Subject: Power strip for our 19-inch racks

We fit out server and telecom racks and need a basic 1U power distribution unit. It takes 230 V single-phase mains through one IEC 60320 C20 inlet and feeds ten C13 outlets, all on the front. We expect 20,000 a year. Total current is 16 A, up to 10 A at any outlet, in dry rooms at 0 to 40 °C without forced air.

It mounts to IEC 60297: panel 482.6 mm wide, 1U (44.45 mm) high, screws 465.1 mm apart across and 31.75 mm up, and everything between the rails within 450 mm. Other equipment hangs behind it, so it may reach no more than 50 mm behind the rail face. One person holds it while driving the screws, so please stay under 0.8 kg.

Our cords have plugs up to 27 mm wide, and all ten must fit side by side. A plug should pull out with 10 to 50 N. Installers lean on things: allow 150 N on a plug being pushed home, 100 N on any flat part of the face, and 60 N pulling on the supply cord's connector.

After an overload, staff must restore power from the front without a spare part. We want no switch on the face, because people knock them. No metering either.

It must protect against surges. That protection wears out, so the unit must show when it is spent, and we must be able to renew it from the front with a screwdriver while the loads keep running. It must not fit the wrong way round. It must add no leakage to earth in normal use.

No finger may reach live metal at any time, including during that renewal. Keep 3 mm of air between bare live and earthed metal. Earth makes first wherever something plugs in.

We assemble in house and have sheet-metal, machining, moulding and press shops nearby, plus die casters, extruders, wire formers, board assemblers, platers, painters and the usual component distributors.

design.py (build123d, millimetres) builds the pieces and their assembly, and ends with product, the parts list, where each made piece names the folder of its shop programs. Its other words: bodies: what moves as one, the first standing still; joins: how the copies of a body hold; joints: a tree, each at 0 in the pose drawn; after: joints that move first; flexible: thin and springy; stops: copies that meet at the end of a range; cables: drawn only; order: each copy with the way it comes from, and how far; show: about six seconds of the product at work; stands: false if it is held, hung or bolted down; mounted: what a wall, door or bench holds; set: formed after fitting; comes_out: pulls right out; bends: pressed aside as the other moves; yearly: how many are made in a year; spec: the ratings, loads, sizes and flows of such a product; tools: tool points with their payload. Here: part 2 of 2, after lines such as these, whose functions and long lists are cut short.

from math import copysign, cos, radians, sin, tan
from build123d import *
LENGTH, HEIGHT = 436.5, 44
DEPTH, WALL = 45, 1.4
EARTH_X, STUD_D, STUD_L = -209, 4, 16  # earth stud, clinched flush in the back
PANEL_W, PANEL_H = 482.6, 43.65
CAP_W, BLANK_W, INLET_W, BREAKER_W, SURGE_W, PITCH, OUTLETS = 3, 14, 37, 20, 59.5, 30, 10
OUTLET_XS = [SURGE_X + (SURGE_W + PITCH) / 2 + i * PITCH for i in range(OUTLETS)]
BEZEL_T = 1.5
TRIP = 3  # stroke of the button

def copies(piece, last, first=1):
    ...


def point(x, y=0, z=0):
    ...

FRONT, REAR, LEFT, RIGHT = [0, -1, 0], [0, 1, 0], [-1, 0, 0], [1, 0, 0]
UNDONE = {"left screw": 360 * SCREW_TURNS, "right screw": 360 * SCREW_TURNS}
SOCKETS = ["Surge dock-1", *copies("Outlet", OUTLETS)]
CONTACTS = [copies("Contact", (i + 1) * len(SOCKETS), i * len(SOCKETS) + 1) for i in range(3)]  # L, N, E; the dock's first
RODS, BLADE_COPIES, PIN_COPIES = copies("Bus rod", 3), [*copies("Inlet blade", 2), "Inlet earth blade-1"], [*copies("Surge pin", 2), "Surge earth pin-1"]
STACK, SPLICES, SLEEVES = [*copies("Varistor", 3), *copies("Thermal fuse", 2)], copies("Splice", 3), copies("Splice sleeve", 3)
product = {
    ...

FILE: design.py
    "order": [
        *[{"group": rod, "steps": [
            {"put": [rod]},
            {"put": row[:1], "from": LEFT, "travel": 40},
            {"put": row[1:], "from": RIGHT, "travel": OUTLETS * PITCH},
            {"put": [splice], "from": LEFT, "travel": 15},
            {"put": [sleeve], "from": LEFT, "travel": 25},
        ]} for rod, row, splice, sleeve in zip(RODS, CONTACTS, SPLICES, SLEEVES)],
        {"group": "inlet", "steps": [{"put": ["Inlet body-1"]}, {"put": BLADE_COPIES, "from": FRONT, "travel": 40}]},
        {"group": "breaker", "steps": [
            {"put": ["Breaker plate-1"]},
            {"put": ["Breaker-1", "Breaker button-1"], "from": REAR, "travel": 20},
            {"put": ["Breaker nut-1"], "from": FRONT, "travel": 15},
        ]},
        {"group": "row", "steps": [
            {"put": ["Surge dock-1"]},
            {"put": copies("Insert", 2), "from": FRONT, "travel": 15},
            *[{"put": [outlet], "from": RIGHT, "travel": 20} for outlet in SOCKETS[1:]],
            *[{"put": [f"@{rod}"], "from": REAR, "travel": 40} for rod in RODS],
            {"put": copies("Socket back", len(SOCKETS)), "from": REAR, "travel": 30},
            {"put": ["@breaker"], "from": LEFT, "travel": 20},
            {"put": ["@inlet"], "from": LEFT, "travel": 20},
        ]},
        {"group": "board", "steps": [
            {"put": ["Surge board-1"]},
            {"put": ["Lamp-1"], "from": FRONT, "travel": 10},
            {"put": PIN_COPIES, "from": REAR, "travel": 10},
            {"put": copies("Varistor", 3), "from": FRONT, "travel": 10},
            {"put": copies("Thermal fuse", 2), "from": FRONT, "travel": 25},
            {"put": ["Stack sleeve-1"], "from": FRONT, "travel": 20},
        ]},
        {"group": "cartridge", "steps": [
            {"put": ["Surge cover-1"]},
            {"put": ["@board"], "from": REAR, "travel": 30},
            {"put": ["Surge base-1"], "from": REAR, "travel": 25},
            {"put": ["Light pipe-1"], "from": FRONT, "travel": 25},
            {"put": copies("Captive screw", 2), "from": FRONT, "travel": 15},
            {"put": copies("Clip", 2), "from": [0, 0, -1], "travel": 20},
        ]},
        {"put": ["Channel-1"]},
        {"put": ["Earth stud-1"], "from": REAR, "travel": 20},
        {"put": ["@row"], "from": RIGHT, "travel": LENGTH},
        *[{"put": [part], "path": [[0, -STUD_L, 0], [-30, 0, 0]]} for part in ("Toothed washer-1", "Earth lug-1", "Toothed washer-2")],
        {"put": ["Earth nut-1"], "from": FRONT, "travel": DEPTH},
        *[{"put": [part], "path": [[0, -10, 0], [-30, 0, 0]]} for part in ("Earth lug-2", "Toothed washer-3")],
        {"put": ["Earth nut-2"], "from": FRONT, "travel": DEPTH},
        {"put": ["Blank-1"], "from": LEFT, "travel": 25},
        *[{"put": parts, "from": side, "travel": 20} for i, side in ((1, LEFT), (2, RIGHT))
          for parts in ([f"End cap-{i}"], [f"Rack ear-{i}"], copies("End screw", 2 * i, 2 * i - 1))],
        {"put": ["@cartridge"], "from": FRONT, "travel": 40},
    ],
    "show": [
        {"light": True, "seconds": 0.6},
        {"move": {"trip": TRIP}, "light": False, "seconds": 0.4},
        {"move": {"trip": 0}, "light": True, "seconds": 0.6},
        {"move": UNDONE, "seconds": 1},
        {"move": {"swap": 40}, "light": False, "seconds": 1},
        {"move": {"swap": 0}, "seconds": 1},
        {"move": dict.fromkeys(UNDONE, 0), "light": True, "seconds": 1},
    ],
    "stands": False,
    "mounted": copies("Rack ear", 2),
    "spec": {
        "size": [PANEL_W, None, HEIGHT], "grams": 670, "volts": 230, "watts": 3680, "ip": 20,  # without the cord; the watts pass through to the loads
        "mates": [["Rack ear-1", "rack 19 1U"], ["Outlet-1", "C13"], ["Inlet body-1", "C20"]],
        "swap": {"pull": FRONT, "grip": "Surge cover-1", "tools": True, "undo": copies("Captive screw", 2)},
        "amps": dict.fromkeys(RODS + BLADE_COPIES, 16) | {name: 10 for row in CONTACTS for name in row[1:]},
        "live": dict.fromkeys(RODS[:2] + CONTACTS[0] + CONTACTS[1] + SPLICES[:2] + PIN_COPIES[:2] + STACK + ["Surge board-1", "Lamp-1"], 230),  # the inlet's blades are dead whenever they are bare
        "loads": [  # a plug pushed home, plugs pulled, and a hand on the flat parts of the face
            {"on": "Outlet-5", "newtons": 150, "way": REAR, "at": point(OUTLET_XS[4], 0, BEZEL_T)},
            {"on": "Outlet-10", "newtons": 50, "way": FRONT},
            {"on": "Inlet body-1", "newtons": 60, "way": FRONT},
            *[{"on": name, "newtons": 100, "way": REAR} for name in ("Blank-1", "Breaker plate-1", "Surge cover-1")],
        ],
    },
}
